## Background
Machining plants that finish heavy housings still move parts of up to 60 kg between machines with hoists and an operator. They want one industrial robot arm with six axes that travels along a floor track and serves a row of machines inside a fence. Plants buy against a written specification. A stopped line costs them more than the machine does, so this is an upper-middle product: price is compared, but reliability comes first.

## Goals
- Carry 60 kg at the tool flange, with the load's centre of mass up to 150 mm ahead of the flange and 150 mm to its side.
- Reach 2,033 mm from the base's turning axis to the wrist centre.
- Travel at least 5 m along the track, at up to 1.85 m/s.
- Turn at up to 128, 102, 128, 260, 245 and 322°/s, from the base outwards.
- Turn 185° each way at the base, bend the wrist 119° each way, and roll 350° each way at both wrist rolls.
- Bring one air line and one signal cable to the tool.
- Run two shifts a day without daily hand greasing.
- Stop within the track if control is lost at full speed.

## Constraints
- Tool interface to ISO 9409-1-100-6-M8.
- Floor space of 8.5 m by 1.1 m, including anything that passes the track's ends at floor level.
- Concrete floor, up to 20 mm out of level.
- No rigid piece longer than 4.2 m through the hall door; 3,000 kg at most when installed.
- Falling chips and coolant splashes.
- 400 V three-phase supply; the control cabinet is a separate delivery.
- 200 sets a year.
- The maker is a steel fabricator and machine shop that buys its castings. Its paint booth takes frames up to 4 m, and it cuts no gears.

## Design

## What 60 kg at full stretch asks

I start with mass estimates: wrist 35 kg, arm 110 kg, link arm 100 kg, whole robot 665 kg, carriage 200 kg. With the load, 925 kg travels.

Stretched level, with the wrist bent so that the load's side offset also points outward, the shoulder holds (60×2.04 + 35×1.55 + 110×0.85 + 100×0.43) × 9.81 = 3,070 Nm. About the base axis, 350 mm further back, this becomes 4.1 kNm. The roller lines are 638 mm apart, so with the arm out sideways one side of the carriage carries about 11 kN and the other lifts with 1.9 kN. The rails must therefore hold the carriage down as well as up.

## Choices for track and arm

| Question | Chosen | Alternative | Why it loses here |
|---|---|---|---|
| Track drive | rack and pinion | ball screw | With 40 mm lead it needs 2,775 rpm; a 63 mm screw over 6.2 m whirls near 300 rpm |
| | | toothed belt | 0.05% stretch over 6.2 m is 3 mm |
| Guidance | rollers on flat rails | recirculating carriages | They need finer alignment across the bed's joint; rollers on eccentric studs can be set |
| Wrist motors | behind the elbow | at the wrist | 24 kg moved 1.1 m forward adds 260 Nm at the shoulder |
| Link arm | no balancer | spring or gas balancer | The drive already holds the 3,070 Nm |

## A bed that passes the door

The bed is two welded halves of 3,660 mm, which suit both door and paint booth. Beams of 160 × 120 × 8 mm box section stand on feet 935 mm apart, or 1,040 mm across the joint. Under 11 kN a simply supported 935 mm span sags 11,000×935³/(48×210,000×15.1×10⁶) = 0.06 mm; the jointed span gives up to 0.23 mm if its fish plates carry only shear. Dowelled fish plates return the halves to the position in which they were milled, and rails and racks bridge the joint. M30 levelling screws, 150 mm long, take up the floor.

Each carriage corner has a 47 mm roller above, below and beside a 60 × 20 mm rail. Even if a single roller took the whole 11 kN of its side, that is well below its rating of 28 kN. The side covers' lips reach in to 305 mm from the centre, and the rollers run from 307 to 331 mm, so chips can't fall straight on to their path. Scrapers and oiled felts clean the rest. A pump feeds the felts and a felt pinion on the rack.

## What each drive must give

The pinion moves the carriage 250 mm a turn, so 1.85 m/s through 10:1 is 4,440 rpm; the motor allows 4,500.

| Axis | Motor × ratio | Continuous (peak) | Needed |
|---|---|---|---|
| Track | 7.5 Nm × 10 | 1,780 N (5,000) | 925 kg × 1.4 m/s² = 1,300 N |
| 1 | 27 Nm × 161 | 3,400 Nm (8,000) | 690 kg·m² to 128°/s in 0.4 s: 3,900 Nm, briefly |
| 2 | 27 Nm × 161 | 3,500 Nm (8,500) | 3,070 Nm |
| 3 | 14 Nm × 141 | 1,560 Nm (3,900) | 940 Nm |
| 4, 5 | 4 Nm × 79, 81 | 240 Nm (600) | 60×9.81×0.353 + 10 for the hand = 220 Nm |
| 6 | 4 Nm × 61 | 180 Nm (450) | 60×9.81×0.15 = 88 Nm |

Continuous values hold at standstill and fall toward top speed. Motors and cycloidal reducers are bought; the reducers contain their main bearings, so the castings need only faces and centring bores. Twelve M16 screws at 60 kN hold the link arm to the shoulder reducer: 12×60,000×0.15×0.095 = 10.3 kNm by friction, against a peak of 8.5 kNm. The joint slips below 50 kN a screw, so the preload left after tightening scatter and settling of the aluminium must be measured.

## Three motions through one slim forearm

Three shafts run inside one another. The outer tube turns the forearm roll's reducer. The middle tube and inner shaft end in nested mitre gears, and a belt in each fork leg carries their drive forward. Two motors slide in slots to tension their belts; the third plugs straight on to the inner shaft. The price is that wrist axes turn one another, which the controller must offset.

## Losing control at 1.85 m/s

A separate safety controller reads a magnetic scale on the far rail. From 1,600 mm before each end switch it must allow only a falling speed, which reaches 0.3 m/s 400 mm before the switch. Stopping from full speed at 1.4 m/s² takes 1.85²/2.8 = 1.22 m, and about 1.7 m would remain to the buffer. The 480 mm left over are 0.26 s at full speed, in which the fault must be detected and the brake must close. The model's ramp, over the last 1,200 mm alone, leaves 80 mm, or 0.04 s, and a motor brake can need that long by itself. The cost is time near the ends: the last 400 mm take 1.3 s. The stop asks 5.2 Nm of the motor's brake. At 0.3 m/s a buffer has ½×925×0.3² = 42 J to absorb.

## Making 200 a year

| Pieces | Material | Process | What it asks of the shape |
|---|---|---|---|
| Bed frames | S235 | saw, laser, weld | rail and rack seats milled after welding |
| Rails | 100Cr6 | drill, harden, grind | plain rectangle |
| Covers, floors, trays | S235 | laser, bend | single-thickness sheet, square bends |
| Carriage plate | S235 | plasma cut, face | shoulders for the roller housings |
| Base, column | ductile iron | sand cast, mill | draft, walls of 10 and 12 mm |
| Link arm, arm, fork | A356-T6 | sand cast, mill | draft, cored hollows |
| Hand, motor plate | 6061-T6 | mill | pockets open to a face |
| Shafts | C45 | turn, mill, harden, grind | straight diameters |
| Tool flange | C45 | turn, mill | round body |

At this volume sand patterns pay, and die-casting tools would not. Racks, pinion and mitre gears are bought finished.

## Cables that roll and a hose that pulls back

Supply cables run in a chain of 200 mm bend radius. At the rear end its bow passes 327 mm out through a notched end plate. The harness rolls in a loop inside the base. A 48 mm hose takes the upper motors' leads and both tool lines up the arm; beyond the box on the forearm only the tool lines remain. A spring there pulls back the hose that the wrist draws out.

## Putting it together, and getting back in

The bed halves are anchored, levelled and dowelled; rails, racks and scale follow. The carriage is built on the bench and rolled on from the rear. Base and column go on as one unit, then their two motors, link arm, forearm, shafts, wrist motors, wrist, hose, cable chain and covers. Each large motor carries its input gear, whose plain hub passes the seal, so it can be exchanged while the reducer stays bolted in place. Capped holes give access to the forearm belts. Gauge holes or notches at each arm joint set its zero.

## Check against the brief

| Target | Verdict |
|---|---|
| 60 kg with offsets | shoulder met at standstill, on estimated masses: 3,070 of 3,500 Nm; wrist not shown: 220 of 240 Nm leaves 20, and the hose, drawn out 300 mm against its spring, pulls with about 190 N, up to 41 Nm on the mast's 216 mm; this must be worked out pose by pose and the spring softened to suit, then tested with the hose drawn out |
| Reach | met: 350 + 850 + √(820² + 145²) = 2,033 mm |
| 5 m travel | met: about 5.8 m between switches, slowed near both ends |
| 1.85 m/s; axis speeds | arm met at reduced torque: its motors stay below 3,450 of 4,500 rpm; track not shown: at 4,440 rpm, 1.4 Nm/A gives about 376 V of back-EMF against 400 V, so the torque left must be checked, or a faster winding chosen |
| Base 185° | met: the stop trails 23° past 180°, less 17.4° for dog and sleeve, so it acts at 185.6° |
| Wrist bend 119° | missed in part: past 111° the hose mast must be turned away from the fork |
| Both rolls 350° | missed: the hose limits them to 180°; the bare arm reaches 350° |
| Air and signal lines | met: one 8 mm air hose, one 12-core cable |
| Tool interface, 400 V | met: six M8 on 100 mm, 63 mm pilot; 400 V motors |
| Floor space | met: 7.69 × 0.99 m of 8.5 × 1.1 m, chain bow included |
| Longest piece; floor level | met: 3.66 of 4.2 m; the levelling screws cover 20 mm, with 60 mm between foot and sole plates |
| 3,000 kg | met by estimate: 2,665 kg |
| Stop after lost control | not shown: the model's ramp leaves brake and detection of the fault 0.04 s together; from 1,600 mm they would have 0.26 s, still to be tested, above all the brake |
| Two shifts; chips and coolant | to be tested, once the life of rollers, reducers and belts and the oil tank's interval are worked out |
| Price | not costed |

The hose is the weak spot. In its box it bends to 75 mm radius, so it must be a highly flexible type, and it clears the screw heads by 2.5 mm. Both stay open: its maker must confirm 75 mm for a moving bend, and a trial must show that it doesn't rub, or the box must grow. The bed stays open in the middle and needs sweeping. After a crash, stop pads or the base's stop post are replaced.

## Still to do

Both points, and the checks left open above, hold up the release.

1. Start the model's ramp at 1,600 mm, then time the safety controller and the brake together. If they need more than 0.26 s, the ramp must begin earlier still, by 185 mm for each further 0.1 s.
2. Ask the buyer whether 180° at both rolls is enough with the hose on, and a mast that must turn away past 111°. If not, each roll needs a rotary feed-through for air and signal round its outside, as shafts and gears fill the middle; it costs money and loads a wrist with at most 20 Nm in hand, which moving the load 37 mm forward would use up. The model that follows doesn't have it.

design.py (build123d, millimetres) builds the pieces and their assembly, and ends with product, the parts list, where each made piece names the folder of its shop programs. Its other words: bodies: what moves as one, the first standing still; joins: how the copies of a body hold; joints: a tree, each at 0 in the pose drawn; stops: copies that meet at the end of a range; couples: gears, screws, belts and cables; followers: pushed along until they touch; cables: drawn only; order: each copy with the way it comes from, and how far; show: about six seconds of the product at work; stands: false if it is held, hung or bolted down; mounted: what a wall, door or bench holds; pushed: stays until it is moved on; slings: cloth or cord fast to two bodies; yearly: how many are made in a year; spec: the ratings, loads, sizes and flows of such a product; drives: what moves each axis; tools: tool points with their payload. Part 1 of 6:

FILE: design.py
"""Six-axis industrial arm, 60 kg payload and 2033 mm reach, on a half-enclosed floor track with rack drive."""

import math
from bisect import bisect
from collections import namedtuple
from contextlib import contextmanager
from functools import cache
from itertools import accumulate

from build123d import *
from build123d.topology.shape_core import SkipClean


# ---- Axes. The arm's frame has its origin on axis 1, in the underside of the base; the arm looks toward -x.
ARM_X, DECK_Z = 1280, 350
A2_X, A2_Z = -350, 815
A3_Z = A2_Z + 850
A4_Z = A3_Z + 145
A5_X = A2_X - 820
FLANGE_REACH = 170
LINKS = ["carriage", "column", "link arm", "arm", "fork", "hand", "flange"]
RANGE = {"A1": [-185, 185], "A2": [-125, 45], "A3": [-68, 210], "A4": [-350, 350], "A5": [-119, 119], "A6": [-350, 350]}  # from link arm upright and arm level
RATIO = {"track": 10, "A1": 161, "A2": 161, "A3": 141, "A4": -79, "A5": 81, "A6": 61}

# ---- Bed: two welded sections, each of two modules
MODULE = 1830
SECTION = 2 * MODULE
MODULE_XS = [k * MODULE / 2 for k in (-3, -1, 1, 3)]
RAIL_XS, END_RAIL_X = (-MODULE, 0, MODULE), SECTION - MODULE / 4  # rails and racks bridge the joints of the bed
BEAM_W, BEAM_H, BEAM_WALL, BEAM_R = 120, 160, 8, 10
BEAM_Y, BEAM_Z = 325, 155
BEAM_IN, BEAM_OUT = BEAM_Y - BEAM_W / 2, BEAM_Y + BEAM_W / 2
BEAM_LOW, BEAM_TOP = BEAM_Z - BEAM_H / 2, BEAM_Z + BEAM_H / 2
DUCT_W, DUCT_H, DUCT_WALL, DUCT_R, DUCT_Z, DUCT_PLAY = 180, 60, 4, 8, 126, 0.4
FOOT_XS = [520 + 935 * k for k in range(4)]
FOOT_L, FOOT_W, FOOT_T, FOOT_Y, FOOT_Z = 240, 105, 20, 440, 80
GUSSET_T, GUSSET_H = 15, 62
SOLE_L, SOLE_W, SOLE_T = 380, 110, 20
STUD_X, STUD_L, ANCHOR_X, JACK_D, JACK_PITCH, JACK_L = 62, 180, 160, 30, 2, 150
CROSS_W, CROSS_WALL, CROSS_R = 80, 12, 14  # cross members
SPLICE_X, STOP_X = 120, 3590
CROSS_XS = [SPLICE_X, *FOOT_XS, STOP_X]
FLOOR_Z, FLOOR_T, FLOOR_SCREW_Y = 180, 5, -190
FISH_T, FISH_XS, FISH_ZS, FISH_PIN = 12, (20, 56), (108, 156), 12  # fish plates under the floor
FISH_PINS, FISH_BOLTS = ([(side * x, z) for side in (-1, 1) for x, z in zip(FISH_XS, FISH_ZS[::order])] for order in (1, -1))
COVER_T, COVER_LOW, COVER_TOP, LIP_Y = 3, 165, 388, 305
COVER_SCREWS = [(x, z) for x in (-870, -290, 290, 870) for z in (178, 221)]
END_T, PLUG_T = 12, 20
GUARD_T, SPLICE_T, CAM_T = 3, 12, 15
EDGE_BREAK = 0.3  # brushed off the cut edges of sheet that is too large to tumble
END_BOLTS = [(y, z) for y in (-26, 30) for z in (-52, 52)]
LIP_SCREW_YS, LIP_BLOCK = (322, 364), 20
NOTCH_Y = (75, 264)
TRAY_Y, TRAY_H, TRAY_T, TRAY_L, TRAY_X = (70, 259), 72, 3, 2400, -1150
TRAY_SCREWS = [(x, 90) for x in (100, 1200, 2300)]
TRAY_SLIDE = 1.5  # each way, in slots that take up the scatter of the floor's holes
DUCT_X, CABLE_SLOT_X = MODULE_XS[1], -950
BED_EARTH, DECK_EARTH = (-1300, 215), (470, 204)
CHAIN_Y, CHAIN_W, CHAIN_H, CHAIN_R, CHAIN_PITCH = 180, 140, 54, 200, 33
CHAIN_FIXED_X, CHAIN_BOW_X, CHAIN_TOW_X, CHAIN_TAB = -820, 2955, 1955, 45
MID_Y = -72  # line of the buffers and switches
BRACKET = (90, 175, 12, 110)  # foot, upright, wall, length; its back bears on the end plate
BUFFER_Z, BUFFER_T, BUFFER_WEB, BUFFER_BACK, BUFFER_SCREW = 328, 45, 6, SECTION - BRACKET[2], 30
SWITCH_XS, SWITCH_PIVOT_Z, SWITCH_LEVER, SWITCH_LEAN = (-3440, 3103, 3260), 48, 58, 15

# ---- Guidance: flat rails, with a roller above, below and beside them at each corner of the carriage
SEAT_IN, SEAT_OUT, SEAT_TOP = 261, 301, 295  # on 6 mm fillet welds; the lower rollers pass 6 mm from seat and weld, and 8 mm above the beam
RAIL_IN, RAIL_W, RAIL_T, RAIL_Z = 271, 60, 20, 290
RAIL_SCREW_Y, RAIL_SCREW_END, RAIL_SCREW_PITCH = 288, 25, 173
ROLLER_D, ROLLER_W, ROLLER_STUD, ROLLER_STUD_L, ROLLER_COLLAR = 47, 24, 20, 40.5, 27  # NUKRE 47, rated 28 kN
ECCENTRIC_D, ECCENTRIC_L, ECCENTRICITY = 24, 18, 1
ROLLER_GRIP, NUT_ROOM, WINDOW_W = 22, 44, 60
HOUSING_Y, HOUSING_T, HOUSING_L, HOUSING_HEAD, HOUSING_SHOULDER = RAIL_IN + RAIL_W + 1, 45, 190, 130, 4
ROLLER_IN, HOUSING_H = RAIL_IN + RAIL_W - ROLLER_W, 115
HOUSING_XS, PAIR_X, SIDE_X = (-235, 585), -29, 31
SCRAPER_ZS = (272, 290)
DECK_X, DECK_HALF, DECK_T = (-332, 688), HOUSING_Y + HOUSING_T, 30
DECK_LOW = DECK_Z - DECK_T
EYE_HOLES = [(x, y) for x in (-215, 385) for y in (-248, 248)]  # threads for lifting eyes, closed by screws
SCALE_L, SCALE_W, SCALE_T, SCALE_Z, SCALE_GAP = 7300, 10, 1.5, RAIL_Z + RAIL_T - 5.5, 1  # a magnetic scale on the far rail's inner edge
READ_HEAD, READ_HEAD_X, READ_HEAD_PITCH, LEAD_PORT, LEAD_PORT_D = (80, 30, 20), 430, 50, (535, 235), 18

# ---- Track drive: helical rack and pinion, module 3
GEAR_MODULE, TOOTH_PITCH, PINION_TEETH, FELT_TEETH, BACKLASH = 3, 10, 25, 18, 0.12
HELIX = math.degrees(math.acos(math.pi * GEAR_MODULE / TOOTH_PITCH))
RACK, RACK_BACK, RACK_Z, RACK_SCREW_Y = 29, -240, 268, -230
RACK_SCREW_XS = [(k - 3.5) * MODULE / 8 for k in range(8)]
RACK_GAP, END_RACK_L = 0.8, 910  # the gap lets the pitch be set across each joint
END_RACK_X = (3 * MODULE + END_RACK_L) / 2
PITCH_Y = RACK_BACK + RACK - GEAR_MODULE
PINION_R, FELT_R = (teeth * TOOTH_PITCH / math.tau for teeth in (PINION_TEETH, FELT_TEETH))
DRIVE_AT, FELT_AT = (585, PITCH_Y + PINION_R), (405, PITCH_Y + FELT_R)
SLEDGE, SLEDGE_T, SLEDGE_SCREWS = (196, 180), 15, [(x, y) for x in (-76, 76) for y in (-64, 64)]
GEARBOX_H, GEARBOX_PCD, GEARBOX_SPIGOT = 145, 146, 90
GEARBOX_SHAFT, GEARBOX_SHAFT_L, GEARBOX_KEY_L, PINION_HUB = 32, 58, 50, 55
PUSHER_Y, MANIFOLD_AT, OIL_PORT_D = DRIVE_AT[1] + 110, (455, -195), 38
CAM_X, CAM_Y, CAM_H, CAM_SCREW_XS = (-320, 480), MID_Y + 30, 40, (-200, 360)
TOW_X, TOW_L, TOW_T = 625, 110, 6
TOW_TOP = FLOOR_Z + TRAY_T + 2 * CHAIN_R - DECK_Z
TOW_FOOT, PUMP_SCREWS = 30, [(x, z) for x in (-42, 42) for z in (74, 122)]

# ---- Bought drives. A servo's flange is z = 0 and its shaft points to +z; a reducer's seat is z = 0 and its output is at +z.
Servo = namedtuple("Servo", "flange plate body length cap_d cap_l spigot pcd screw journal shaft shaft_l key thread")
MAIN_SERVO = Servo(192, 16, 178, 352, 114, 55, 180, 215, 12, 45, 38, 80, 10, 12)
ELBOW_SERVO = MAIN_SERVO._replace(length=305, cap_d=130, cap_l=50)
WRIST_SERVO = Servo(126, 12, 122, 215, 88, 42, 110, 130, 8, 28, 22, 58, 6, 0)
TRACK_SERVO = WRIST_SERVO._replace(length=222, shaft=19, shaft_l=40)
TWIST_SOCKET = 38  # depth of the hollow shaft of the motor of axis 6
Reducer = namedtuple("Reducer", "spigot back d ring output length case_pcd case_n case_m out_pcd out_n out_m")
MAIN_REDUCER = Reducer(296, 15, 350, 80, 280, 95, 324, 16, 12, 190, 12, 16)
ELBOW_REDUCER = Reducer(236, 12, 290, 85, 210, 100, 264, 12, 12, 160, 8, 16)
WRIST_REDUCER = Reducer(110, 6, 133, 18, 94, 56, 122, 12, 5, 46, 6, 8)
TILT_REDUCER = WRIST_REDUCER._replace(out_pcd=48, out_n=9)
ROLL_REDUCER, ROLL_NECK = Reducer(110, 5, 165, 24, 132, 75, 150, 12, 8, 105, 8, 8), 55
MOTOR_FLANGE_T, MOTOR_FLANGE_PCD, WELL_D, WELL_TOP = 30, 278, 258, 900
BACK_GAP = 0.2  # behind each reducer, so that it seats on its screwed face only
MOTOR_SEAT = MAIN_REDUCER.back + BACK_GAP + MOTOR_FLANGE_T
GREASE_PORTS = [(0, y) for y in (-112, 112)]  # inlet and vent beside the motor; the outlet is in the middle of the output side
CASE_GRIP = 63  # under the heads of the large reducers' case screws
INPUT_HUB, INPUT_PINION, INPUT_CONE, INPUT_GAP, SEAL_RING_T = 55, 42, (86, 100), 1.5, 1.5  # the input gears of axes 1 to 3, from the motor's flange
SEAL_D, SEAL_W, SEAL_FLOOR, SEAL_SHOULDER = 72, 8, 15, 64  # DIN 3760 shaft seal on that hub
END_THREAD_L = 28  # DIN 332 DS M12 in a shaft's end
PILOT = 5  # depth of the centring recesses
FIT, MILLED_FIT, LARGE_FIT = 0.04, 0.12, 0.2  # clearance of a spigot in its seat
CENTRING = 0.02  # of the spigots between a motor and its reducer, in seats finished to H6, which keeps them within 0.03 of one axis
PRESS, BEARING_GRIP, WARM_GRIP = 0.02, 0.01, 0.05  # the last still holds a ring in aluminium at 65 C
DIAMOND_PLAY, DIAMOND_LAND, DIAMOND_WAIST = 0.05, 1 / 6, 0.7  # a diamond pin's play, and its lands and waist as shares of its size; it takes up 0.14 each way
DIAMOND_GRIP = 0.03  # its shank's interference, ISO 286 s6 in an H7 hole
BASE_PIN_SHANK, GUIDE_PIN_SHANK, PLATE_PIN_SHANK, HUB_PIN_SHANK = 20, 17, 12, 13  # how deep the locating pins are pressed in
GAUGE_D, GAUGE_DEPTH, NOTCH_DEPTH, NOTCH_L = 5, 10, 3, 8  # a pin or key across each joint finds its zero

# ---- Base
BASE_FOOT_R, BASE_FOOT_T, DRUM_R, DRUM_TOP, DRUM_WALL = 308, 30, 263, 498, 10
BASE_BOLT_R, BASE_BOLT_ANGLES, BASE_PIN_ANGLES = 286, (52, 76, 128, 152), (102, -102)
A1_SEAT = 500
PEDESTAL_TOP, PEDESTAL_R, HUB_WALL = A1_SEAT - MAIN_REDUCER.length, 152, 30
HUB_FLOOR = HUB_WALL + 2  # as cast, round the spot faces
OUTLET_M, BULKHEAD_M, FITTING_PITCH, OUTLET_Z, GREASE_LINE_D, GREASE_LINE_HOLE = 12, 14, 1.5, 90, 8, 12  # the grease of axis 1 drains to a plug under the junction box
FITTING_HEAD, OUTLET_STUD, BULKHEAD_STUD = 14, 10, 24
PAD_X, PAD_HALF, PAD_TOP, PAD_LEDGE = 270, 110, 332, 70
RELIEF_R, RELIEF = 250, 2  # in the underside
PORT_Z, PORT_D = 205, 150
PORT_SCREWS = [(y, PORT_Z + z) for y in (-88, 88) for z in (-60, 60)]
JUNCTION = (290, 186, 110)  # wide, high, deep
SIDE_BOX, SIDE_BOX_X, BOX_WALL = (160, 165, 70), 300, 6
LID_T, LID_PANEL, LID_RECESS = 6, (96, 100, 8), 2
GASKET_T, GASKET_GAP = 2, 1.6  # free and squeezed
SIDE_PORT_X, SIDE_PORT_D = PAD_X + 50, 58
A1_GAUGE = (0, -249)
POST_R, POST_D, POST_SWING, POST_TOP = 306, 40, 23, 499  # the trailing stop of axis 1
SHOE_W, SHOE_HALF, CHANNEL_DEPTH, POST_PLAY = 64, 7, 20, 0.4
GUIDE_X, GUIDE_HALF, GUIDE_R, GUIDE_Z, KEEPER_T = (222, 372), 205, 259, (300, 366), 15
GUIDE_STEP, GUIDE_GRIP, SHOE_Z = PAD_TOP + 2, 78, GUIDE_Z[1] - CHANNEL_DEPTH
GUIDE_SCREWS, GUIDE_PINS = ([(y, (GUIDE_Z[0] + PAD_TOP) / 2) for y in ys] for ys in ((-92, -32, 32, 92), (-62, 62)))
KEEPER_SCREW_R, KEEPER_SCREW_ANGLES, KEEPER_END_SCREW = 354, range(-30, 31, 12), (236, 190)
DOG_R, DOG_ANGLES, DOG_RADII, DOG_HALF, DOG_T = 288, (171, 189), (270, 304), 12.5, 25

# ---- Column
RIM_R, RIM_Z, RIM_DRAFT, RIM_EAR, COLUMN_WALL = 305, (503, 527), 1.1, 35, 12
SHOULDER_R, A2_SEAT = 186, 40
SLOPE, SLOPE_BLEND = 35, 10
TAIL_X, TAIL_HALF, TAIL_TOP, TAIL_SLOPE = 322, 112, 606, 20
COLUMN_ROWS = [(500, 258, 238, 205, -190), (620, 252, 226, 204, -280), (760, 246, 208, 184, -372), (1010, 240, 150, 100, -400)]  # z, back, half width, cheek, cheek's front end
LIFT_LUGS = [(87, 250, 670), (-45, 246, 662)]  # x, y and z of the end faces of the lugs for the fork-lift frame
RISER_X, HOSE_PORT, HOSE_PORT_D, BUNDLE_PORT = 214, (262, 560), 54, 50

# ---- Link arm: z, x from and to about axis 2, y from and to, fullness, widest line
LINK_MID, LINK_WALL, LINK_OUT = 245, 14, 322
LINK_ROWS = [(790, -169, 169, 146, 314, 5, LINK_MID), (900, -163, 163, 156, 316, 5, LINK_MID), (1040, -146, 146, 172, 358, 5, LINK_MID), (1250, -132, 132, 176, 356, 5.5, LINK_MID),
             (1450, -125, 125, 176, 342, 5.5, LINK_MID), (1560, -124, 124, 174, 314, 5.5, LINK_MID), (1680, -124, 124, 172, 308, 5.5, LINK_MID)]
A3_SEAT = 50
LINK_HUBS = [(A2_Z, 174, A2_SEAT + MAIN_REDUCER.length, MAIN_REDUCER), (A3_Z, 163, A3_SEAT + ELBOW_REDUCER.length, ELBOW_REDUCER)]  # z, radius, seat, reducer
POCKET_R, HUB_COVER_D, HUB_COVER_T, HUB_COVER_PCD = 112, 270, 5, 252
HOSE_D, HOSE_BORE, HOSE_X, HOSE_Y, CLAMP_SEAT, CLAMP_ZS = 48, 42, -335, 396, 364, (1040, 1455)
HORN_SEAT, HORN_T, HORN_Z, HORN_RADII, HORN_HALF, PAD_R, PAD_H = 160, 40, 1040, (208, 258), 29, 235, 22
HORN_SCREWS = [(A2_X + x, HORN_Z) for x in (-50, 0, 50)]
HORN_ZS, HORN_GRIP = (HORN_Z, A3_Z + A2_Z - HORN_Z), 27
PAD_REACH = HORN_HALF + math.degrees(PAD_H / PAD_R) + 2  # the pads land 2 degrees past each end of axes 2 and 3
A2_STOPS = [90 - end - math.copysign(PAD_REACH, end) for end in RANGE["A2"]]
A2_LUG_RADII, A2_LUG_Y = (212, 256), 162
A3_DOG, A3_DOG_HALF, A3_DOG_Y = 90 + sum(RANGE["A3"]) / 2, 180 - PAD_REACH - (RANGE["A3"][1] - RANGE["A3"][0]) / 2, 166
HUB_GAUGES = [(A2_STOPS[0] + 10, 141), (A3_DOG, 156)]  # angle and y at axes 2 and 3
SPOT_FACE_D = 32  # for the washers of the hubs
LINK_FIXTURE, FIXTURE_D = [(A2_X + 25, z) for z in (HORN_Z, 1448)], 8  # holes that hold it on the mill, which horns and hose clamps cover

# ---- Arm: x, z from and to about axis 4, y from and to, fullness, widest line
ARM_NOSE, ARM_REAR, ARM_WALL, NOSE_BORE = -700, -165, 12, 120
ARM_ROWS = [(-712, -90, 90, -90, 90, 2, 0), (-680, -94, 90, -90, 90, 2, 0), (-600, -165, 92, -92, 90, 3, 0), (-500, -245, 94, -94, 90, 4, 0), (-400, -290, 95, -94, 88, 4, 0),
            (-300, -288, 94, -90, 84, 4.5, 0), (-220, -238, 90, -80, 76, 5, 0), (-153, -212, 84, -72, 70, 5, 0)]
WING_ROWS = [(-420, 5, 70, -80, 20, 3, 0), (-330, -30, 86, -160, 20, 4, 0), (-240, -58, 92, -204, 20, 5, 0), (-153, -60, 93, -208, 20, 6, 0)]
A3_MOTOR_Y, STOP_LUG, STOP_LUG_Y = -30, (-570, -45), 116
MOTOR_PLATE_T, BELT_SPAN, A4_MOTOR_RISE = 20, 140, 8
A4_MOTOR_AT = (-BELT_SPAN * math.cos(math.radians(A4_MOTOR_RISE)), BELT_SPAN * math.sin(math.radians(A4_MOTOR_RISE)))
WRIST_MOTORS = [A4_MOTOR_AT, (0, -BELT_SPAN), (0, 0)]  # y and z of the motors of axes 4, 5 and 6
PLATE_SCREWS = [(-168, -43), (-68, 66), (-68, -38), (18, 68), (52, -68), (-52, -68), (28, -200), (-28, -200)]
PLATE_PINS = [(-22, 68), (0, -197)]  # a round and a diamond pin centre the motor of axis 6 on the inner shaft
BELT_SLIDE, BELT_WAYS, PULLEY_PORT = (-5, 3), [(-1, 0), (0, -1)], 70  # the two belt motors slide in to take their belts and out to tension them
NUT_BAR_W, NUT_BAR_T, NUT_BAR_PLAY = 16, 10, 0.6
PEEP_D, A4_PEEP, A5_PEEP = 25, (-187, -105, -52), (-181, 68, -105)  # holes for a hook and a tension gauge, under the belt of axis 4 and beside that of axis 5
MOTOR_FACE = ARM_REAR + MOTOR_PLATE_T
A5_BELT_X, A4_BELT_X, TAIL_BEARING_X, CLIP_LAND = -176, -196, -219, 5
BOX_X, BOX_HALF, BOX_Z, BOX_T = (-605, -95), 113, (1922, 2018), 3
BOX_R, BOX_SEAM_X = 12, -150
BOX_POSTS = [(x, 0) for x in (-540, -400, -260)]
CLAMP_RISE, CLAMP_T, CLAMP_SCREW = HOSE_Y - CLAMP_SEAT, 30, 37
BOX_TONGUE, TONGUE_HALF = BOX_X[0] - 35, 120
HOSE_Z, HOSE_LANE, HOSE_BOW_X, BOX_CLAMP_X = BOX_Z[0] + BOX_T + CLAMP_RISE, 75, -205, BOX_TONGUE + 17
SPRING_D, SPRING_WIRE, SPRING_COILS, SPRING_L, SPRING_FREE = 59, 3.5, 18, 380, 465
BOX_SCREWS = [(x, BOX_Z[0] + 22) for x in (-520, -180)]
BOX_NUTS = [(BOX_CLAMP_X, side * HOSE_LANE + y) for side in (-1, 1) for y in (-CLAMP_SCREW, CLAMP_SCREW)]
BRANCH_X, BRANCH_SPAN, BRANCH_SOCKET, BRANCH_D, BRANCH_ANGLE, BRANCH_L = -550, (-40, 80), 18, 56, 35, 70  # in the hose's fixed leg, which the bow never reaches
RIM_CLAMP = Pos(0, 0, RIM_Z[1]) * Rot(-RIM_DRAFT, 0, 0) * Pos(0, RIM_R, 0)

# ---- Wrist, about its centre; +x runs back to the elbow
WRIST_D, FORK_REAR, FORK_FLANGE_T, FORK_BORE = 180, 350, 15, 70
FORK_SCREW_R, FORK_SCREW_ANGLES, FORK_FLAT = 78, (68, 90, 112, 248, 270, 292), 65
ROLL_SEAT, SLEEVE_L, ROLL_SEAL = ARM_NOSE - A5_X - 15, 86, 145
GEAR_LEG, BELT_LEG, LEG_GAPS = (-94, -53), (51, 72), (3, 4)  # the hand runs that far from their raw inner faces
GEAR_LEG_R, BELT_LEG_R, SIDE_COVER_T, COVER_BEVEL, BELT_ROOM = 74, 55, 30, 6, 72
SIDE_COVER_WALL, SIDE_COVER_GRIP = 2.5, 21
GEAR_COVER_SCREWS = [(x, z) for x in (85, 215) for z in (-48, 48)]
BELT_COVER_SCREWS = [(x, z) for x in (62, 215) for z in (-43, 43)]
A5_SEAT, A6_SEAT = GEAR_LEG[0] + WRIST_REDUCER.ring, -90
HAND_R, HAND_Y, HAND_NECK, HAND_BEARING_X = 55, (GEAR_LEG[1] + LEG_GAPS[0], BELT_LEG[0] - LEG_GAPS[1]), -78, -42
APEX_X = 273  # where the nested mitre gears meet; without its idler each belt has 4 mm of slack
TILT_STOP, TILT_PIN, TILT_BUFFER = (87.5, 0), (20, 140), (40, 60)  # the hand meets the buffer 2 degrees past each end of axis 5
FORK_PLUG, HAND_PLUG, HAND_WEB, HAND_BORE, GEAR_PORT = (APEX_X, -10), (-8, 0), 6, 70, 44
MITRE_MODULE, LARGE_MITRE, SMALL_MITRE = 2, (30, 52), (20, 30)  # teeth and mounting distance
SHIM_T = 1  # behind each gear, chosen to set its backlash
CARTRIDGE_D, CARTRIDGE_L, CARTRIDGE_FLANGE, CARTRIDGE_T, CARTRIDGE_PCD = 65, 42, 86, 6, 76
CARTRIDGE_SEAL_Z, SPINDLE_SEAL, TUBE_SEAL, HAND_SEAL, INNER_SEAL = 28, (12, 25, 7), (25, 40, 7), (65, 78, 4), (12, 16, 3)  # bore, outside, width
HAND_SEAL_Y, SKIRT_L, SKIRT_BORE, SKIRT_LEAD = 32.5, 8, 48, (2, 4)  # the hand's seal lies on a shoulder, and runs on a skirt of its cartridge
A4_TUBE, A5_TUBE, SPINDLE_D = (40, 32, 12), (25, 16, 10), 12  # a tube's outside, and the size of its needle bearing
A4_NEEDLE_DEPTH, A5_NEEDLE_DEPTH = 42, 60  # past the pulleys' seats, which shrink
SEAL_DEPTH, SHAFT_LEAD = 7, 0.8  # in the middle tube, and the chamfer of each shaft
BELT_PITCH, BELT_W, BELT_T, PULLEY_W, ARM_TEETH, WRIST_TEETH = 5, 12, 1.8, 14, 40, 30  # HTD 5M
GROOVE_R, GROOVE_DEPTH, GROOVE_FLANK, GROOVE_TIP = 1.55, 2.2, 6, 0.48  # ISO 13050 H5M
GEAR_HUB, KEY_END, SLIP = 15, 8, 0.03
WRIST_PULLEY_L, MIDDLE_PULLEY_L = 20, 22  # each centred under its belt
IDLER_D, IDLER_X, IDLER_Y, IDLER_TRAVEL, SLIDE_T = 32, 120, 18, 8, 5  # it bends the belt by 23 mm, and takes up 2.3 mm less to 3.1 mm more
IDLER_SCREWS = [(IDLER_X + x, -12) for x in (-16, 16)]
A5_STUB, A6_STUB = CARTRIDGE_T + WRIST_PULLEY_L, GEAR_HUB - SMALL_MITRE[1] - A6_SEAT
SPINDLE_L = GEAR_HUB + CARTRIDGE_L + CARTRIDGE_T + WRIST_PULLEY_L
TOOL_D, TOOL_PCD, TOOL_PILOT = 125, 100, 63  # ISO 9409-1-100-6-M8
FINGER_W, FINGER_L, FINGER_T, FINGER_HALF = 16, 25, 5, 22  # carries the hand's gauge notch for axis 6 up to the tool flange's
RING_X, RING_T, RING_D, MAST_D, MAST_TOP, HOLDER_Z, HOLDER_Y = -156, 20, 160, 14, 240, 150, -52
MAST_PIN_Z, MAST_FLAT, HOLDER_SCREW_ZS = 72, MAST_D / 2 - 1, (-16, 16)
HOSE_END, TOOL_SOCKETS = -31, [(-12, 0), (12, 0)]

PITCH = {3: 0.5, 4: 0.7, 5: 0.8, 6: 1, 8: 1.25, 10: 1.5, 12: 1.75, 16: 2, 20: 2.5}
TAP_DRILL = {3: 2.5, 4: 3.3, 5: 4.2, 6: 5, 8: 6.8, 10: 8.5, 12: 10.2, 16: 14, 20: 17.5}
CLEAR = {3: 3.4, 4: 4.5, 5: 5.5, 6: 6.6, 8: 9, 10: 11, 12: 13.5, 16: 17.5, 20: 22}
HEAD = {3: 5.5, 4: 7, 5: 8.5, 6: 10, 8: 13, 10: 16, 12: 18, 16: 24, 20: 30}
SOCKET = {3: 2.5, 4: 3, 5: 4, 6: 5, 8: 6, 10: 8, 12: 10, 16: 14, 20: 17}
WASHERS = {8: (8.4, 16, 1.6), 16: (17, 30, 3), 20: (21, 37, 3)}  # ISO 7089, 300 HV: bore, outside, thickness
LOCK_WASHERS = {5: (5.3, 10, 0.6), 8: (8.4, 15, 0.8)}  # DIN 6798 A, pressed flat; their teeth aren't drawn
LUG_T, SEAM = 2, 1.5
CUT, KEEP = Mode.SUBTRACT, Mode.INTERSECT


# ---- Sketches and features. Across x a spot is (y, z), across y it is (x, z), across z it is (x, y).


def polar(r, angle, centre=(0, 0)):
    return centre[0] + r * math.cos(math.radians(angle)), centre[1] + r * math.sin(math.radians(angle))


def bolt_circle(pcd, count, start=0, centre=(0, 0)):
    return [polar(pcd / 2, start + 360 * k / count, centre) for k in range(count)]


def corners(x, y, centre=(0, 0)):
    return [(centre[0] + i * x, centre[1] + j * y) for i in (-1, 1) for j in (-1, 1)]


def circles(d, spots=((0, 0),)):
    with BuildSketch() as sketch:
        with Locations(*spots):
            Circle(d / 2)
    return sketch.sketch


def outline(*points):
    """A polygon; a third number rounds that corner."""
    with BuildSketch() as sketch:
        flat = [p[:2] for p in points]
        turning = sum(a[0] * b[1] - a[1] * b[0] for a, b in zip(flat, flat[1:] + flat[:1]))
        Polygon(*(flat if turning > 0 else flat[::-1]), align=None)
        for x, y, radius in (p for p in points if len(p) > 2 and p[2]):
            fillet(sketch.vertices().sort_by_distance((x, y, 0))[0], radius)
    return sketch.sketch


def oblong(us, vs, radius=0):
    return outline((us[0], vs[0], radius), (us[1], vs[0], radius), (us[1], vs[1], radius), (us[0], vs[1], radius))


def centred(width, height, radius=0, centre=(0, 0)):
    return oblong((centre[0] - width / 2, centre[0] + width / 2), (centre[1] - height / 2, centre[1] + height / 2), radius)


def slot(a, b, width):
    with BuildSketch() as sketch:
        SlotCenterPoint(((a[0] + b[0]) / 2, (a[1] + b[1]) / 2), b, width)
    return sketch.sketch


def sector(radii, middle, half, centre=(0, 0)):
    with BuildSketch() as sketch:
        with BuildLine():
            for r, side in zip(radii, (-1, 1)):
                CenterArc(centre, r, middle - half, 2 * half)
                Line(*[polar(end, middle + side * half, centre) for end in radii])
        make_face()
    return sketch.sketch


def hexagon(flats):
    return outline(*bolt_circle(flats / math.cos(math.pi / 6), 6))


def across(axis, at):
    return {"x": Plane.YZ.offset(at), "y": Plane.XZ.offset(-at), "z": Plane.XY.offset(at)}[axis]


def way(axis, length=1):
    return Vector(*(length * (axis == name) for name in "xyz"))


def prism(axis, sketch, start, end, mode=Mode.ADD):
    extrude(across(axis, start) * sketch, abs(end - start), dir=way(axis, end - start).normalized(), mode=mode)


def taper(axis, *sections, mode=Mode.ADD):
    """A ruled loft through (place, sketch) pairs."""
    loft([(across(axis, at) * sketch).face() for at, sketch in sections], ruled=True, mode=mode)


def block(xs, ys, zs, mode=Mode.ADD):
    prism("z", oblong(xs, ys), *zs, mode)


def boss(axis, d, start, end, spots=((0, 0),)):
    prism(axis, circles(d, spots), start, end)


def bore(axis, d, start, end, spots=((0, 0),)):
    prism(axis, circles(d, spots), start, end, CUT)


def stepped(axis, first, second, start, step, end, spots):
    """Holes of two diameters."""
    hole = solid_of_revolution(axis, [(0, start), (first / 2, start), (first / 2, step), (second / 2, step), (second / 2, end), (0, end)])
    add([Pos(across(axis, 0).from_local_coords(spot)) * hole for spot in spots], mode=CUT)


def tapped(axis, m, start, end, spots=((0, 0),)):
    """Blind threads, with the tap drill three pitches deeper."""
    stepped(axis, m, TAP_DRILL[m], start, end, end + math.copysign(3 * PITCH[m], end - start), spots)


def counterbored(axis, m, start, floor, end, spots=((0, 0),)):
    stepped(axis, HEAD[m] + 2, CLEAR[m], start, floor, end, spots)


def solid_of_revolution(axis, profile):
    radial = way("y" if axis == "x" else "x")
    plane = Plane((0, 0, 0), x_dir=radial, z_dir=radial.cross(way(axis)))
    return Solid.revolve((plane * outline(*profile)).face(), 360, Axis((0, 0, 0), way(axis)))


def turned(axis, profile, centre=(0, 0), mode=Mode.ADD):
    """Revolves (radius, place, rounding) points."""
    add(Pos(across(axis, 0).from_local_coords(centre)) * solid_of_revolution(axis, profile), mode=mode)


def seat(axis, d, mouth, floor, centre=(0, 0), lead=0.4):
    """A fitting bore with a lead-in chamfer."""
    step = math.copysign(lead, floor - mouth)
    turned(axis, [(0, mouth), (d / 2 + lead, mouth), (d / 2, mouth + step), (d / 2, floor), (0, floor)], centre, CUT)


def ring_groove(axis, inside, outside, start, end):
    turned(axis, [(inside / 2, start), (outside / 2, start), (outside / 2, end), (inside / 2, end)], mode=CUT)


def gauge_hole(centre, angle, y, radii):
    """Along a radius of axis 2 or 3."""
    (x, z), (u, w) = polar(radii[0], angle, centre), polar(1, angle)
    r, length = GAUGE_D / 2, radii[1] - radii[0]
    add(Plane((x, y, z), z_dir=(u, 0, w)) * solid_of_revolution("z", [(0, -0.6 * r), (r, 0), (r, length), (0, length)]), mode=CUT)


def gauge_notch(axis, top, ends):
    prism(axis, slot(*ends, GAUGE_D), top - NOTCH_DEPTH, top + 1, CUT)


def break_edges(part, t, size):
    """Round the outline and the windows of a sheet piece, on both faces. Its cut faces are those no wider than the sheet is thick."""
    faces = part.faces().group_by(lambda face: 2 * face.area < t * sum(edge.length for edge in face.edges()))
    rim = {edge for face in faces[0] for wire in face.wires() if len(wire.edges()) > 1 for edge in wire.edges()}
    if size:
        chamfer([edge for face in faces[1] for edge in face.edges() if edge in rim], size)


def folded(path, t, radius):
    """The section of sheet that is bent at right angles; the metal lies to the left of the path."""
    points = [Vector(*p) for p in path]
    runs = [(b - a).normalized() for a, b in zip(points, points[1:])]
    lefts = [Vector(-run.Y, run.X) * t for run in runs]
    near, far = [path[0]], [tuple(points[0] + lefts[0])[:2]]
    for k, point in enumerate(points[1:-1]):
        to_left = runs[k].cross(runs[k + 1]).Z > 0
        near.append((point.X, point.Y, radius + t * to_left))
        far.append((*tuple(point + lefts[k] + lefts[k + 1])[:2], radius + t * (not to_left)))
    return outline(*near, path[-1], tuple(points[-1] + lefts[-1])[:2], *far[::-1])


# ---- Sculpted bodies


def section(x, y0, y1, z0, z1, n, mid, slope):
    """The outline across X at x: y0 to y1 wide at height mid, z0 to z1 high. n: 2 an ellipse, 6 nearly square. Both halves lean in from mid by the draft."""
    y, half, edges = (y0 + y1) / 2, (y1 - y0) / 2, []
    for high in (z1 - mid, z0 - mid):
        lean = min(slope * abs(high), 0.6 * half)
        turns = [k * math.pi / 400 for k in range(401)]
        rise = [abs(math.sin(t)) ** (2 / n) if 0 < k < 400 else 0 for k, t in enumerate(turns)]
        fine = [Vector(x, y + (half - lean * r) * math.copysign(abs(math.cos(t)) ** (2 / n), math.cos(t)), mid + high * r) for t, r in zip(turns, rise)]
        run = [0, *accumulate((b - a).length for a, b in zip(fine, fine[1:]))]
        spots = [(bisect(run, s := run[-1] * k / 12) - 1, s) for k in range(1, 12)]
        points = [fine[0], *(fine[i] + (fine[i + 1] - fine[i]) * ((s - run[i]) / (run[i + 1] - run[i])) for i, s in spots), fine[-1]]
        ways = [Vector(0, -lean, sign * high).normalized() * (run[-1] / 12) for sign in (1, -1)]
        edges.append(Edge.make_spline(points, ways, parameters=list(range(13)), scale=False))
    return Wire(edges)


def even(rows, count=16):
    """Rows at even steps, on curves that pass through the given ones and never overshoot them."""
    steps = [b[0] - a[0] for a, b in zip(rows, rows[1:])]
    rates = [[(v - u) / h for u, v in zip(a, b)] for a, b, h in zip(rows, rows[1:], steps)]
    slopes = [rates[0], *([2 * p * q / (p + q) if p * q > 0 else 0 for p, q in zip(a, b)] for a, b in zip(rates, rates[1:])), rates[-1]]
    out = []
    for i in range(count):
        s, k = i * sum(steps) / (count - 1), 0
        while k < len(steps) - 1 and s > steps[k]:
            s, k = s - steps[k], k + 1
        t, h = s / steps[k], steps[k]
        out.append([(1 + 2 * t) * (1 - t) ** 2 * a + t * (1 - t) ** 2 * h * p + t * t * (3 - 2 * t) * b + t * t * (t - 1) * h * q for a, b, p, q in zip(rows[k], rows[k + 1], slopes[k], slopes[k + 1])])
    return out


def sculpted(rows, plane, wall=0, draft=1.5):
    """A smooth solid through the rows; with a wall, the room inside it."""
    rows = [(x, y0 + wall, y1 - wall, z0 + wall, z1 - wall, n, mid) for x, y0, y1, z0, z1, n, mid in even(rows)]
    return Solid.make_loft([plane * section(*row, math.tan(math.radians(draft))) for row in rows])


# ---- Standard parts


@cache
def make_cap_screw(m, length):
    with BuildPart() as part:
        turned("z", [(0, -length), (m / 2 - 0.5, -length), (m / 2, 0.5 - length), (m / 2, 0), (HEAD[m] / 2, 0), (HEAD[m] / 2, 0.9 * m), (HEAD[m] / 2 - 0.1 * m, m), (0, m)])
        prism("z", hexagon(SOCKET[m]), 0.45 * m, m, CUT)
    return part.part


def make_button_screw(m, length, socket):
    """ISO 7380."""
    r, height = 1.75 * m / 2, 0.55 * m
    with BuildPart() as part:
        turned("z", [(0, -length), (m / 2 - 0.5, -length), (m / 2, 0.5 - length), (m / 2, 0), (r, 0), (r, height, height - 0.5), (0, height)])
        prism("z", hexagon(socket), 0.2 * m, height, CUT)
    return part.part


def make_set_screw(m, length, socket):
    with BuildPart() as part:
        boss("z", m, -length, 0)
        prism("z", hexagon(socket), -0.5 * m, 0, CUT)
    return part.part


def make_nut(m, flats, height):
    with BuildPart() as part:
        prism("z", hexagon(flats), 0, height)
        bore("z", m, 0, height)
    return part.part


CLINCH = {5: (6.4, 8.7, 2), 6: (8.7, 11, 4)}  # hole, body and height of the self-clinching nuts


def make_clinch_nut(m):
    hole, body, height = CLINCH[m]
    with BuildPart() as part:
        boss("z", body, 0, height)
        boss("z", hole, -0.9, 0)
        bore("z", m, -1, height)
    return part.part


def make_round(d, start, end, inside=0):
    """A pin, rod, washer, bush, seal or bearing ring."""
    with BuildPart() as part:
        boss("z", d, start, end)
        if inside:
            bore("z", inside, start, end)
    return part.part


def make_diamond_pin(d, length, shank):
    """The second pin of a pair. Past its shank it keeps two lands, toward x, which lie across the line to the round pin."""
    land, waist = DIAMOND_LAND * d / 2, DIAMOND_WAIST * d / 2
    r = (d - DIAMOND_PLAY) / 2
    crest = math.sqrt(r ** 2 - land ** 2)
    half = [(crest, -land), (d, 0), (crest, land), (0, waist)]
    with BuildPart() as part:
        turned("z", [(0, shank), (r, shank), (r, length - 1), (r - 0.5, length), (0, length)])
        prism("z", outline(*half, *[(-x, -y) for x, y in half]), shank, length, KEEP)
        boss("z", d + DIAMOND_GRIP, 0, shank)
    return part.part


def make_washer(m, sizes=WASHERS):
    inside, outside, thickness = sizes[m]
    return make_round(outside, 0, thickness, inside)


# Retaining rings by their shaft or bore: groove, thickness, groove's width, free edge; their gaps and lugs aren't drawn
CLIPS = {12: (11.4, 1, 1.1, 14), 25: (23.9, 1.2, 1.3, 30), 40: (37.5, 1.75, 1.85, 46), 47: (49.5, 1.75, 1.85, 41), 62: (65, 2, 2.15, 57)}


def make_clip(d):
    groove, thickness, _, edge = CLIPS[d]
    return make_round(max(groove, edge), 0, thickness, min(groove, edge))


def clip_groove(axis, d, face, away):
    """For the ring that bears on a bearing's face there."""
    groove, _, width, edge = CLIPS[d]
    ring_groove(axis, *sorted((groove, edge)), face, face + away * width)


def make_seal(inside, outside, width):
    return make_round(outside + 0.25, 0, width, inside)


BEARINGS = {6005: (25, 32, 47, 12), 6201: (12, 18.4, 32, 10), 6813: (65, 72, 85, 10), 6901: (12, 15.8, 24, 6), 6908: (40, 48, 62, 12)}  # bore, inner ring, outside, width
THIN_BEARINGS = (6813, 6908)


def raceway(size, gap):
    """Where the rings part; in the thin bearings the row of balls counts with the inner one."""
    inside, ring, outside, width = BEARINGS[size]
    land, balls = ring / 2 + gap, (inside + 3 * outside) / 8 + gap
    row = [(land, 0.3 * width - gap), (balls, 0.3 * width - gap), (balls, 0.7 * width + gap), (land, 0.7 * width + gap)]
    return [(land, 0), *(row if size in THIN_BEARINGS else []), (land, width)]


def make_inner_ring(size):
    inside, _, _, width = BEARINGS[size]
    with BuildPart() as part:
        turned("z", [(inside / 2, 0), *raceway(size, 0), (inside / 2, width)])
    return part.part


def make_outer_ring(size):
    _, _, outside, width = BEARINGS[size]
    with BuildPart() as part:
        turned("z", [(outside / 2, 0), *raceway(size, 0.04), (outside / 2, width)])
    return part.part


def make_sleeve(inside, hole):
    """Rubber, 2% over its hole; its collar bears on z = 0."""
    with BuildPart() as part:
        boss("z", 1.02 * hole, 0, 10)
        boss("z", hole + 7, -4, 0)
        bore("z", inside, -4, 10)
    return part.part


def make_earth_lug(m):
    width = 1.75 * m
    with BuildPart() as part:
        prism("z", slot((0, 0), (width, 0), width), 0, LUG_T)
        boss("x", m, width, 2 * width, [(0, m / 2 + 0.5)])
        bore("z", m + 0.4, 0, LUG_T)
    return part.part


def make_needle_bearing(tube, shaft):
    return make_round(tube[1] + 2 * PRESS, 0, tube[2], shaft + FIT)


def make_o_ring(inside, cord):
    with BuildPart() as part:
        Torus((inside + cord) / 2, cord / 2)
    return part.part


KEY_W, KEY_L, LONG_KEY_L, KEY_SEAT, KEY_WAY, KEY_PLAY, MOTOR_KEY_WAY, PINION_KEY = 4, 12, 28, 2.5, 1.8, 0.06, 2.8, (10, 3.3)  # DIN 6885 A


def key_side(z=0, length=KEY_L):
    """A short key lies about z, and a longer one reaches further toward +z."""
    start = z + (KEY_W - KEY_L) / 2
    return slot((0, start), (0, start + length - KEY_W), KEY_W)


def make_key(length=KEY_L):
    with BuildPart() as part:
        prism("x", key_side(0, length), 0, KEY_W)
    return part.part


def keyway(d, start, end, width=KEY_W, depth=KEY_WAY):
    block((0, d / 2 + depth), (-(width + KEY_PLAY) / 2, (width + KEY_PLAY) / 2), (start, end), CUT)


# ---- Bed


def hollow_section(axis, width, height, wall, radius, start, end):
    prism(axis, centred(width, height, radius), start, end)
    prism(axis, centred(width - 2 * wall, height - 2 * wall, radius - wall), start, end, CUT)


def beam(modules):
    """Box section about its own axis; the side covers are screwed to +y."""
    half = modules * MODULE / 2
    with BuildPart() as part:
        hollow_section("x", BEAM_W, BEAM_H, BEAM_WALL, BEAM_R, -half, half)
        bore("y", 8, BEAM_W / 2, 0, [((k + 0.5) * MODULE - half + x, z - BEAM_Z) for k in range(modules) for x, z in COVER_SCREWS])
        for d, spots in ((8, FISH_BOLTS), (FISH_PIN, FISH_PINS)):
            bore("y", d, -BEAM_W / 2, 0, [(math.copysign(half, x) - x, z - BEAM_Z) for x, z in spots])
    return part.part


def make_long_beam():
    return beam(2)


def make_short_beam():
    return beam(1)


def make_duct_beam():
    with BuildPart() as part:
        add(beam(1))
        prism("y", centred(DUCT_W + DUCT_PLAY, DUCT_H + DUCT_PLAY, DUCT_R, (0, DUCT_Z - BEAM_Z)), -BEAM_W, BEAM_W, CUT)
        bore("y", 8, -BEAM_W / 2, 0, [(BED_EARTH[0] - DUCT_X, BED_EARTH[1] - BEAM_Z)])
    return part.part


def make_cable_duct():
    with BuildPart() as part:
        hollow_section("y", DUCT_W, DUCT_H, DUCT_WALL, DUCT_R, -BEAM_W / 2 - 6, BEAM_W / 2 + 6)
    return part.part


def make_cross_member():
    with BuildPart() as part:
        hollow_section("y", CROSS_W, CROSS_W, CROSS_WALL, CROSS_R, -BEAM_IN, BEAM_IN)
        bore("z", 6, 0, CROSS_W, [(0, FLOOR_SCREW_Y)])
        bore("z", 12, 0, CROSS_W, [(0, MID_Y + y) for y in (-BUFFER_SCREW, BUFFER_SCREW)])
    return part.part


def make_beam_plug():
    with BuildPart() as part:
        prism("x", centred(BEAM_W - 2 * BEAM_WALL - 0.4, BEAM_H - 2 * BEAM_WALL - 0.4, 4), -PLUG_T / 2, PLUG_T / 2)
        bore("x", 16, -PLUG_T, PLUG_T, END_BOLTS)
    return part.part


def make_foot_plate():
    with BuildPart() as part:
        block((-FOOT_L / 2, FOOT_L / 2), (BEAM_OUT - FOOT_Y, BEAM_OUT - FOOT_Y + FOOT_W), (0, FOOT_T))
        bore("z", JACK_D, 0, FOOT_T)
        bore("z", 18, 0, FOOT_T, [(-STUD_X, 0), (STUD_X, 0)])
    return part.part


def make_gusset():
    with BuildPart() as part:
        prism("x", outline((0, 0), (FOOT_W, 0), (FOOT_W, 4), (8, GUSSET_H), (0, GUSSET_H)), -GUSSET_T / 2, GUSSET_T / 2)
    return part.part


def make_sole_plate(edge=EDGE_BREAK):
    with BuildPart() as part:
        prism("z", centred(SOLE_L, SOLE_W, 32), 0, SOLE_T)
        bore("z", 16, 0, SOLE_T, [(-STUD_X, 0), (STUD_X, 0)])
        bore("z", 18, 0, SOLE_T, [(-ANCHOR_X, 0), (ANCHOR_X, 0)])
        break_edges(part, SOLE_T, edge)
    return part.part


def make_floor_anchor():
    """What stands above the concrete of a resin-bonded M16 rod with its washer and nut."""
    with BuildPart() as part:
        boss("z", 16, 0, SOLE_T + 26)
        boss("z", 30, SOLE_T, SOLE_T + 3)
        prism("z", hexagon(24), SOLE_T + 3, SOLE_T + 18)
    return part.part


def make_fish_plate():
    """Its dowels carry the shear, and put the sections back as they lay when their seats were milled."""
    with BuildPart() as part:
        prism("y", oblong((-74, 74), (90, 174), 5), 0, FISH_T)
        bore("y", CLEAR[8], 0, FISH_T, FISH_BOLTS)
        bore("y", FISH_PIN, 0, FISH_T, FISH_PINS)
    return part.part


def make_splice_plate(edge=EDGE_BREAK):
    with BuildPart() as part:
        prism("z", centred(325, 100, 5), 0, SPLICE_T)
        bore("z", CLEAR[12], 0, SPLICE_T, corners(SPLICE_X, BUFFER_SCREW))
        break_edges(part, SPLICE_T, edge)
    return part.part


def rail_screws(length=MODULE):
    """Six in each half module, so that every rail is held down close to both its ends."""
    return [((half * MODULE - length) / 2 + RAIL_SCREW_END + k * RAIL_SCREW_PITCH, RAIL_SCREW_Y) for half in range(round(2 * length / MODULE)) for k in range(6)]


RACK_SCREWS = [(x, RACK_SCREW_Y) for x in RACK_SCREW_XS]
RAIL_LEDGE = [(SEAT_OUT, BEAM_TOP), (SEAT_OUT, RAIL_Z), (RAIL_IN, RAIL_Z), (RAIL_IN, SEAT_TOP)]
RACK_LEDGE_Y = RACK_BACK + 22


def make_rail_seat():
    with BuildPart() as part:
        prism("x", outline(*RAIL_LEDGE, (SEAT_IN, SEAT_TOP), (SEAT_IN, BEAM_TOP)), -MODULE / 2, MODULE / 2)
        tapped("z", 12, RAIL_Z, RAIL_Z - 22, rail_screws())
    return part.part

def make_rack_seat():
    with BuildPart() as part:
        prism("x", outline(*[(-y, z) for y, z in RAIL_LEDGE], (RACK_BACK, SEAT_TOP), (RACK_BACK, RACK_Z), (RACK_LEDGE_Y, RACK_Z), (RACK_LEDGE_Y, BEAM_TOP)), -MODULE / 2, MODULE / 2)
        tapped("z", 12, RAIL_Z, RAIL_Z - 22, [(x, -y) for x, y in rail_screws()])
        tapped("z", 8, RACK_Z, RACK_Z - 16, RACK_SCREWS)
    return part.part


def rail(length):
    with BuildPart() as part:
        block((-length / 2, length / 2), (RAIL_IN, RAIL_IN + RAIL_W), (0, RAIL_T))
        counterbored("z", 12, RAIL_T, 7, 0, rail_screws(length))
    return part.part


def make_rail():
    return rail(MODULE)


def make_end_rail():
    return rail(MODULE / 2)


def make_magnetic_scale():
    with BuildPart() as part:
        prism("y", centred(SCALE_L, SCALE_W), -SCALE_T, 0)
    return part.part


FLANK = math.tan(math.radians(20)) / math.cos(math.radians(HELIX))


def make_rack(length, shift=0):
    """The pitch line is the x axis, with a tooth at the origin; the teeth point to +y, and the holes lie about x = shift."""
    lean, tip, root = math.tan(math.radians(HELIX)) * RACK, GEAR_MODULE + 1, -1.25 * GEAR_MODULE
    half_gap, gaps = TOOTH_PITCH / 4 + BACKLASH / 2, length // TOOTH_PITCH // 2 + 2
    flanks = [((k + 0.5) * TOOTH_PITCH + side * (half_gap + y * FLANK), y) for k in range(-gaps, gaps) for side, y in ((-1, tip), (-1, root), (1, root), (1, tip))]
    with BuildPart() as part:
        block(((RACK_GAP - length) / 2, (length - RACK_GAP) / 2), (GEAR_MODULE - RACK, GEAR_MODULE), (-RACK / 2, RACK / 2))
        bore("z", CLEAR[8], -RACK, RACK, [(x + shift, y - PITCH_Y) for x, y in RACK_SCREWS])
        comb = outline(*flanks, (flanks[-1][0], tip + 2), (flanks[0][0], tip + 2))
        extrude(Pos(-lean, 0, -RACK) * comb, 2 * math.hypot(lean, RACK), dir=Vector(lean, 0, RACK).normalized(), mode=CUT)
    return part.part


def make_rack_guard(edge=EDGE_BREAK):
    with BuildPart() as part:
        block((0.5 - MODULE / 2, MODULE / 2 - 0.5), (RACK_BACK - 16, RACK_BACK + 20), (0, GUARD_T))
        bore("z", CLEAR[8], 0, GUARD_T, RACK_SCREWS)
        break_edges(part, GUARD_T, edge)
    return part.part


SWITCH_SCREWS = [(-106, 0), (27, 0)]
CHAIN_SCREW_YS = (CHAIN_Y - 22, CHAIN_Y + 22)
CHAIN_SCREWS = [(CHAIN_FIXED_X - 25, y) for y in CHAIN_SCREW_YS]
TRAY_FIXINGS = [(TRAY_X + k * TRAY_L + x, y) for k in range(2) for x, y in TRAY_SCREWS]


def switch_hole(x):
    return x - 60, MID_Y - 46


def cable_slot():
    return centred(170, 130, 20, (CABLE_SLOT_X, CHAIN_Y))


def floor_sheet(side, edge):
    with BuildPart() as part:
        block(sorted((side * 0.5, side * (SECTION - 0.5))), (1 - BEAM_IN, BEAM_IN - 1), (-FLOOR_T, 0))
        bore("z", CLEAR[6], -FLOOR_T, 0, [(side * x, FLOOR_SCREW_Y) for x in CROSS_XS])
        bore("z", CLEAR[12], -FLOOR_T, 0, corners(SPLICE_X, BUFFER_SCREW, (0, MID_Y)) + corners(STOP_X, BUFFER_SCREW, (0, MID_Y)))
        bore("z", 5, -FLOOR_T, 0, TRAY_FIXINGS + CHAIN_SCREWS + [(at + x, MID_Y + y) for at in SWITCH_XS for x, y in SWITCH_SCREWS])
        bore("z", 16, -FLOOR_T, 0, [switch_hole(x) for x in SWITCH_XS])
        prism("z", cable_slot(), -FLOOR_T, 0, CUT)
        break_edges(part, FLOOR_T, edge)
    return part.part


def make_grommet():
    low = -FLOOR_T
    with BuildPart() as part:
        turned("z", [(4, low - 3), (7.5, low - 3), (9, low), (8, low), (8, 0), (10, 0), (10, 2, 1), (4, 2)])
    return part.part


def make_front_floor(edge=EDGE_BREAK):
    return floor_sheet(-1, edge)


def make_rear_floor(edge=EDGE_BREAK):
    return floor_sheet(1, edge)


def tray(start, edge):
    near, far = TRAY_Y
    with BuildPart() as part:
        prism("x", folded([(near - 20, TRAY_H - TRAY_T), (near, TRAY_H - TRAY_T), (near, 0), (far, 0), (far, TRAY_H - 20)], TRAY_T, TRAY_T), start + 0.5, start + TRAY_L - 0.5)
        for x, y in TRAY_SCREWS:
            prism("z", slot((start + x - TRAY_SLIDE, y), (start + x + TRAY_SLIDE, y), CLEAR[5]), 0, TRAY_T, CUT)
        if start < CHAIN_FIXED_X < start + TRAY_L:
            bore("z", CLEAR[5], 0, TRAY_T, CHAIN_SCREWS)
        prism("z", cable_slot(), 0, TRAY_T, CUT)
        break_edges(part, TRAY_T, edge)
    return part.part


def make_feed_tray(edge=EDGE_BREAK):
    return tray(TRAY_X, edge)


def make_chain_tray(edge=EDGE_BREAK):
    return tray(TRAY_X + TRAY_L, edge)


def make_side_cover(edge=EDGE_BREAK):
    outside = BEAM_OUT + COVER_T
    with BuildPart() as part:
        prism("x", folded([(outside, COVER_LOW), (outside, COVER_TOP), (LIP_Y, COVER_TOP)], COVER_T, COVER_T), 0.25 - MODULE / 2, MODULE / 2 - 0.25)
        bore("y", CLEAR[8], BEAM_OUT, outside, COVER_SCREWS)
        break_edges(part, COVER_T, edge)
    return part.part


END_SCREWS = [(side * (BEAM_Y + y), BEAM_Z + z) for side in (-1, 1) for y, z in END_BOLTS]
LIP_Z = COVER_TOP - COVER_T - LIP_BLOCK / 2
LIP_SCREWS = [(side * y, LIP_Z) for side in (-1, 1) for y in LIP_SCREW_YS]


def make_end_plate(edge=EDGE_BREAK):
    with BuildPart() as part:
        prism("x", oblong((-BEAM_OUT - COVER_T, BEAM_OUT + COVER_T), (BEAM_LOW, COVER_TOP), 4), 0, END_T)
        bore("x", CLEAR[16], 0, END_T, END_SCREWS)
        bore("x", CLEAR[8], 0, END_T, LIP_SCREWS)
        break_edges(part, END_T, edge)
    return part.part


def make_notched_end_plate(edge=EDGE_BREAK):
    """The bow of the cable chain runs out through the notch."""
    with BuildPart() as part:
        add(make_end_plate(edge=0))
        prism("x", oblong(NOTCH_Y, (FLOOR_Z, COVER_TOP + 20), 6), 0, END_T, CUT)
        break_edges(part, END_T, edge)
    return part.part


def make_lip_block():
    half = (LIP_SCREW_YS[1] - LIP_SCREW_YS[0]) / 2
    with BuildPart() as part:
        prism("y", centred(LIP_BLOCK, LIP_BLOCK), -half - 13, half + 13)
        bore("x", 8, -LIP_BLOCK, LIP_BLOCK, [(-half, 0), (half, 0)])
    return part.part


RIB_H, RIB_T, RIB_Y = 122, 10, 47


def make_buffer_bracket():
    foot, upright, wall, length = BRACKET
    with BuildPart() as part:
        prism("y", outline((0, 0), (foot, 0), (foot, wall), (wall, wall), (wall, upright), (0, upright)), -length / 2, length / 2)
        bore("z", CLEAR[12], 0, wall, [(BUFFER_BACK + wall - STOP_X, y) for y in (-BUFFER_SCREW, BUFFER_SCREW)])
        bore("x", 8, 0, wall, [(y, BUFFER_Z - FLOOR_Z) for y in (-BUFFER_SCREW, BUFFER_SCREW)])
    return part.part


def make_bracket_rib():
    foot, _, wall, _ = BRACKET
    with BuildPart() as part:
        prism("y", outline((wall, wall), (foot, wall), (foot, wall + 8), (wall + 8, RIB_H), (wall, RIB_H)), -RIB_T / 2, RIB_T / 2)
    return part.part


def make_buffer():
    with BuildPart() as part:
        prism("x", slot((-33, 0), (33, 0), 46), 0, BUFFER_T)
        fillet(part.edges().group_by(Axis.X)[-1], 5)
        counterbored("x", 8, BUFFER_T, BUFFER_WEB, 0, [(-BUFFER_SCREW, 0), (BUFFER_SCREW, 0)])
    return part.part


def make_limit_switch():
    with BuildPart() as part:
        block((-116, 36), (-20, 20), (0, 5))
        prism("x", oblong((-20, 20), (4, 64), 5), -96, -20)
        prism("x", oblong((-15, 15), (33, 61), 3), -20, -17)
        prism("x", oblong((-18, 18), (28, 66), 4), -17, 18)
        prism("y", oblong((-91, -25), (12, 57), 4), -21.5, -20)  # the cover over the terminals
        boss("y", 6, -23.5, -21.5, [(-85, 18), (-31, 51)])
        boss("x", 6, 18, 20, corners(12, 13, (0, 47)))
        bore("z", CLEAR[5], 0, 5, SWITCH_SCREWS)
        bore("y", 8.06, 0, 18, [(0, SWITCH_PIVOT_Z)])
    return part.part


def make_switch_lever():
    with BuildPart() as part:
        boss("y", 8, 0, 19)
        prism("y", slot((0, 0), (0, SWITCH_LEVER), 13), 19, 24)
        boss("y", 20, 24, 36, [(0, SWITCH_LEVER)])
    return part.part


def make_cable_chain():
    """Two side bands with cross bars inside and outside, and a tab at each end; the lower run lies on z = 0."""
    half, lower, bow = CHAIN_H / 2, CHAIN_BOW_X - CHAIN_FIXED_X, math.pi * CHAIN_R
    centre, top = (CHAIN_BOW_X, half + CHAIN_R), 2 * CHAIN_R

    def station(s):
        turn = math.degrees(min(max(s - lower, 0), bow) / CHAIN_R)
        x, z = polar(CHAIN_R, turn - 90, centre)
        return Location((x + min(s - lower, 0) - max(s - lower - bow, 0), z), turn)

    links = [station(s) for s in range(12, int(lower + bow + CHAIN_BOW_X - CHAIN_TOW_X) - 10, CHAIN_PITCH)]
    with BuildSketch() as band:
        with BuildLine():
            Polyline((CHAIN_BOW_X, 0), (CHAIN_FIXED_X, 0), (CHAIN_FIXED_X, CHAIN_H), (CHAIN_BOW_X, CHAIN_H))
            Polyline((CHAIN_BOW_X, top), (CHAIN_TOW_X, top), (CHAIN_TOW_X, top + CHAIN_H), (CHAIN_BOW_X, top + CHAIN_H))
            for r in (CHAIN_R - half, CHAIN_R + half):
                CenterArc(centre, r, -90, 180)
        make_face()
    with BuildSketch() as bars:
        with Locations(*[link * Pos(0, 4 - half) for link in links], *[link * Pos(0, half - 4) for link in links[::2]]):
            Rectangle(20, 6)
    with BuildSketch() as seams:
        with Locations(*[link * Pos(CHAIN_PITCH / 2, 0) for link in links[1:-1:2]]):
            Rectangle(SEAM, CHAIN_H + 4)
    with SkipClean(), BuildPart() as part:
        for side in (-1, 1):
            prism("y", band.sketch, side * (CHAIN_W / 2 - 10), side * CHAIN_W / 2)
            prism("y", seams.sketch, side * (CHAIN_W / 2 - 4), side * CHAIN_W / 2, CUT)
        for x, z in ((CHAIN_FIXED_X, 0), (CHAIN_TOW_X, top)):
            block((x - CHAIN_TAB, x), (-CHAIN_W / 2, CHAIN_W / 2), (z, z + 5))
            bore("z", CLEAR[5], z, z + 5, [(x - 25, y - CHAIN_Y) for y in CHAIN_SCREW_YS])
        prism("y", bars.sketch, 10 - CHAIN_W / 2, CHAIN_W / 2 - 10)
    return part.part


# ---- Carriage, in the arm's frame

HOUSINGS = [Pos(x, 0, -DECK_Z) * Rot(0, 0, turn) for x in HOUSING_XS for turn in (0, 180)]
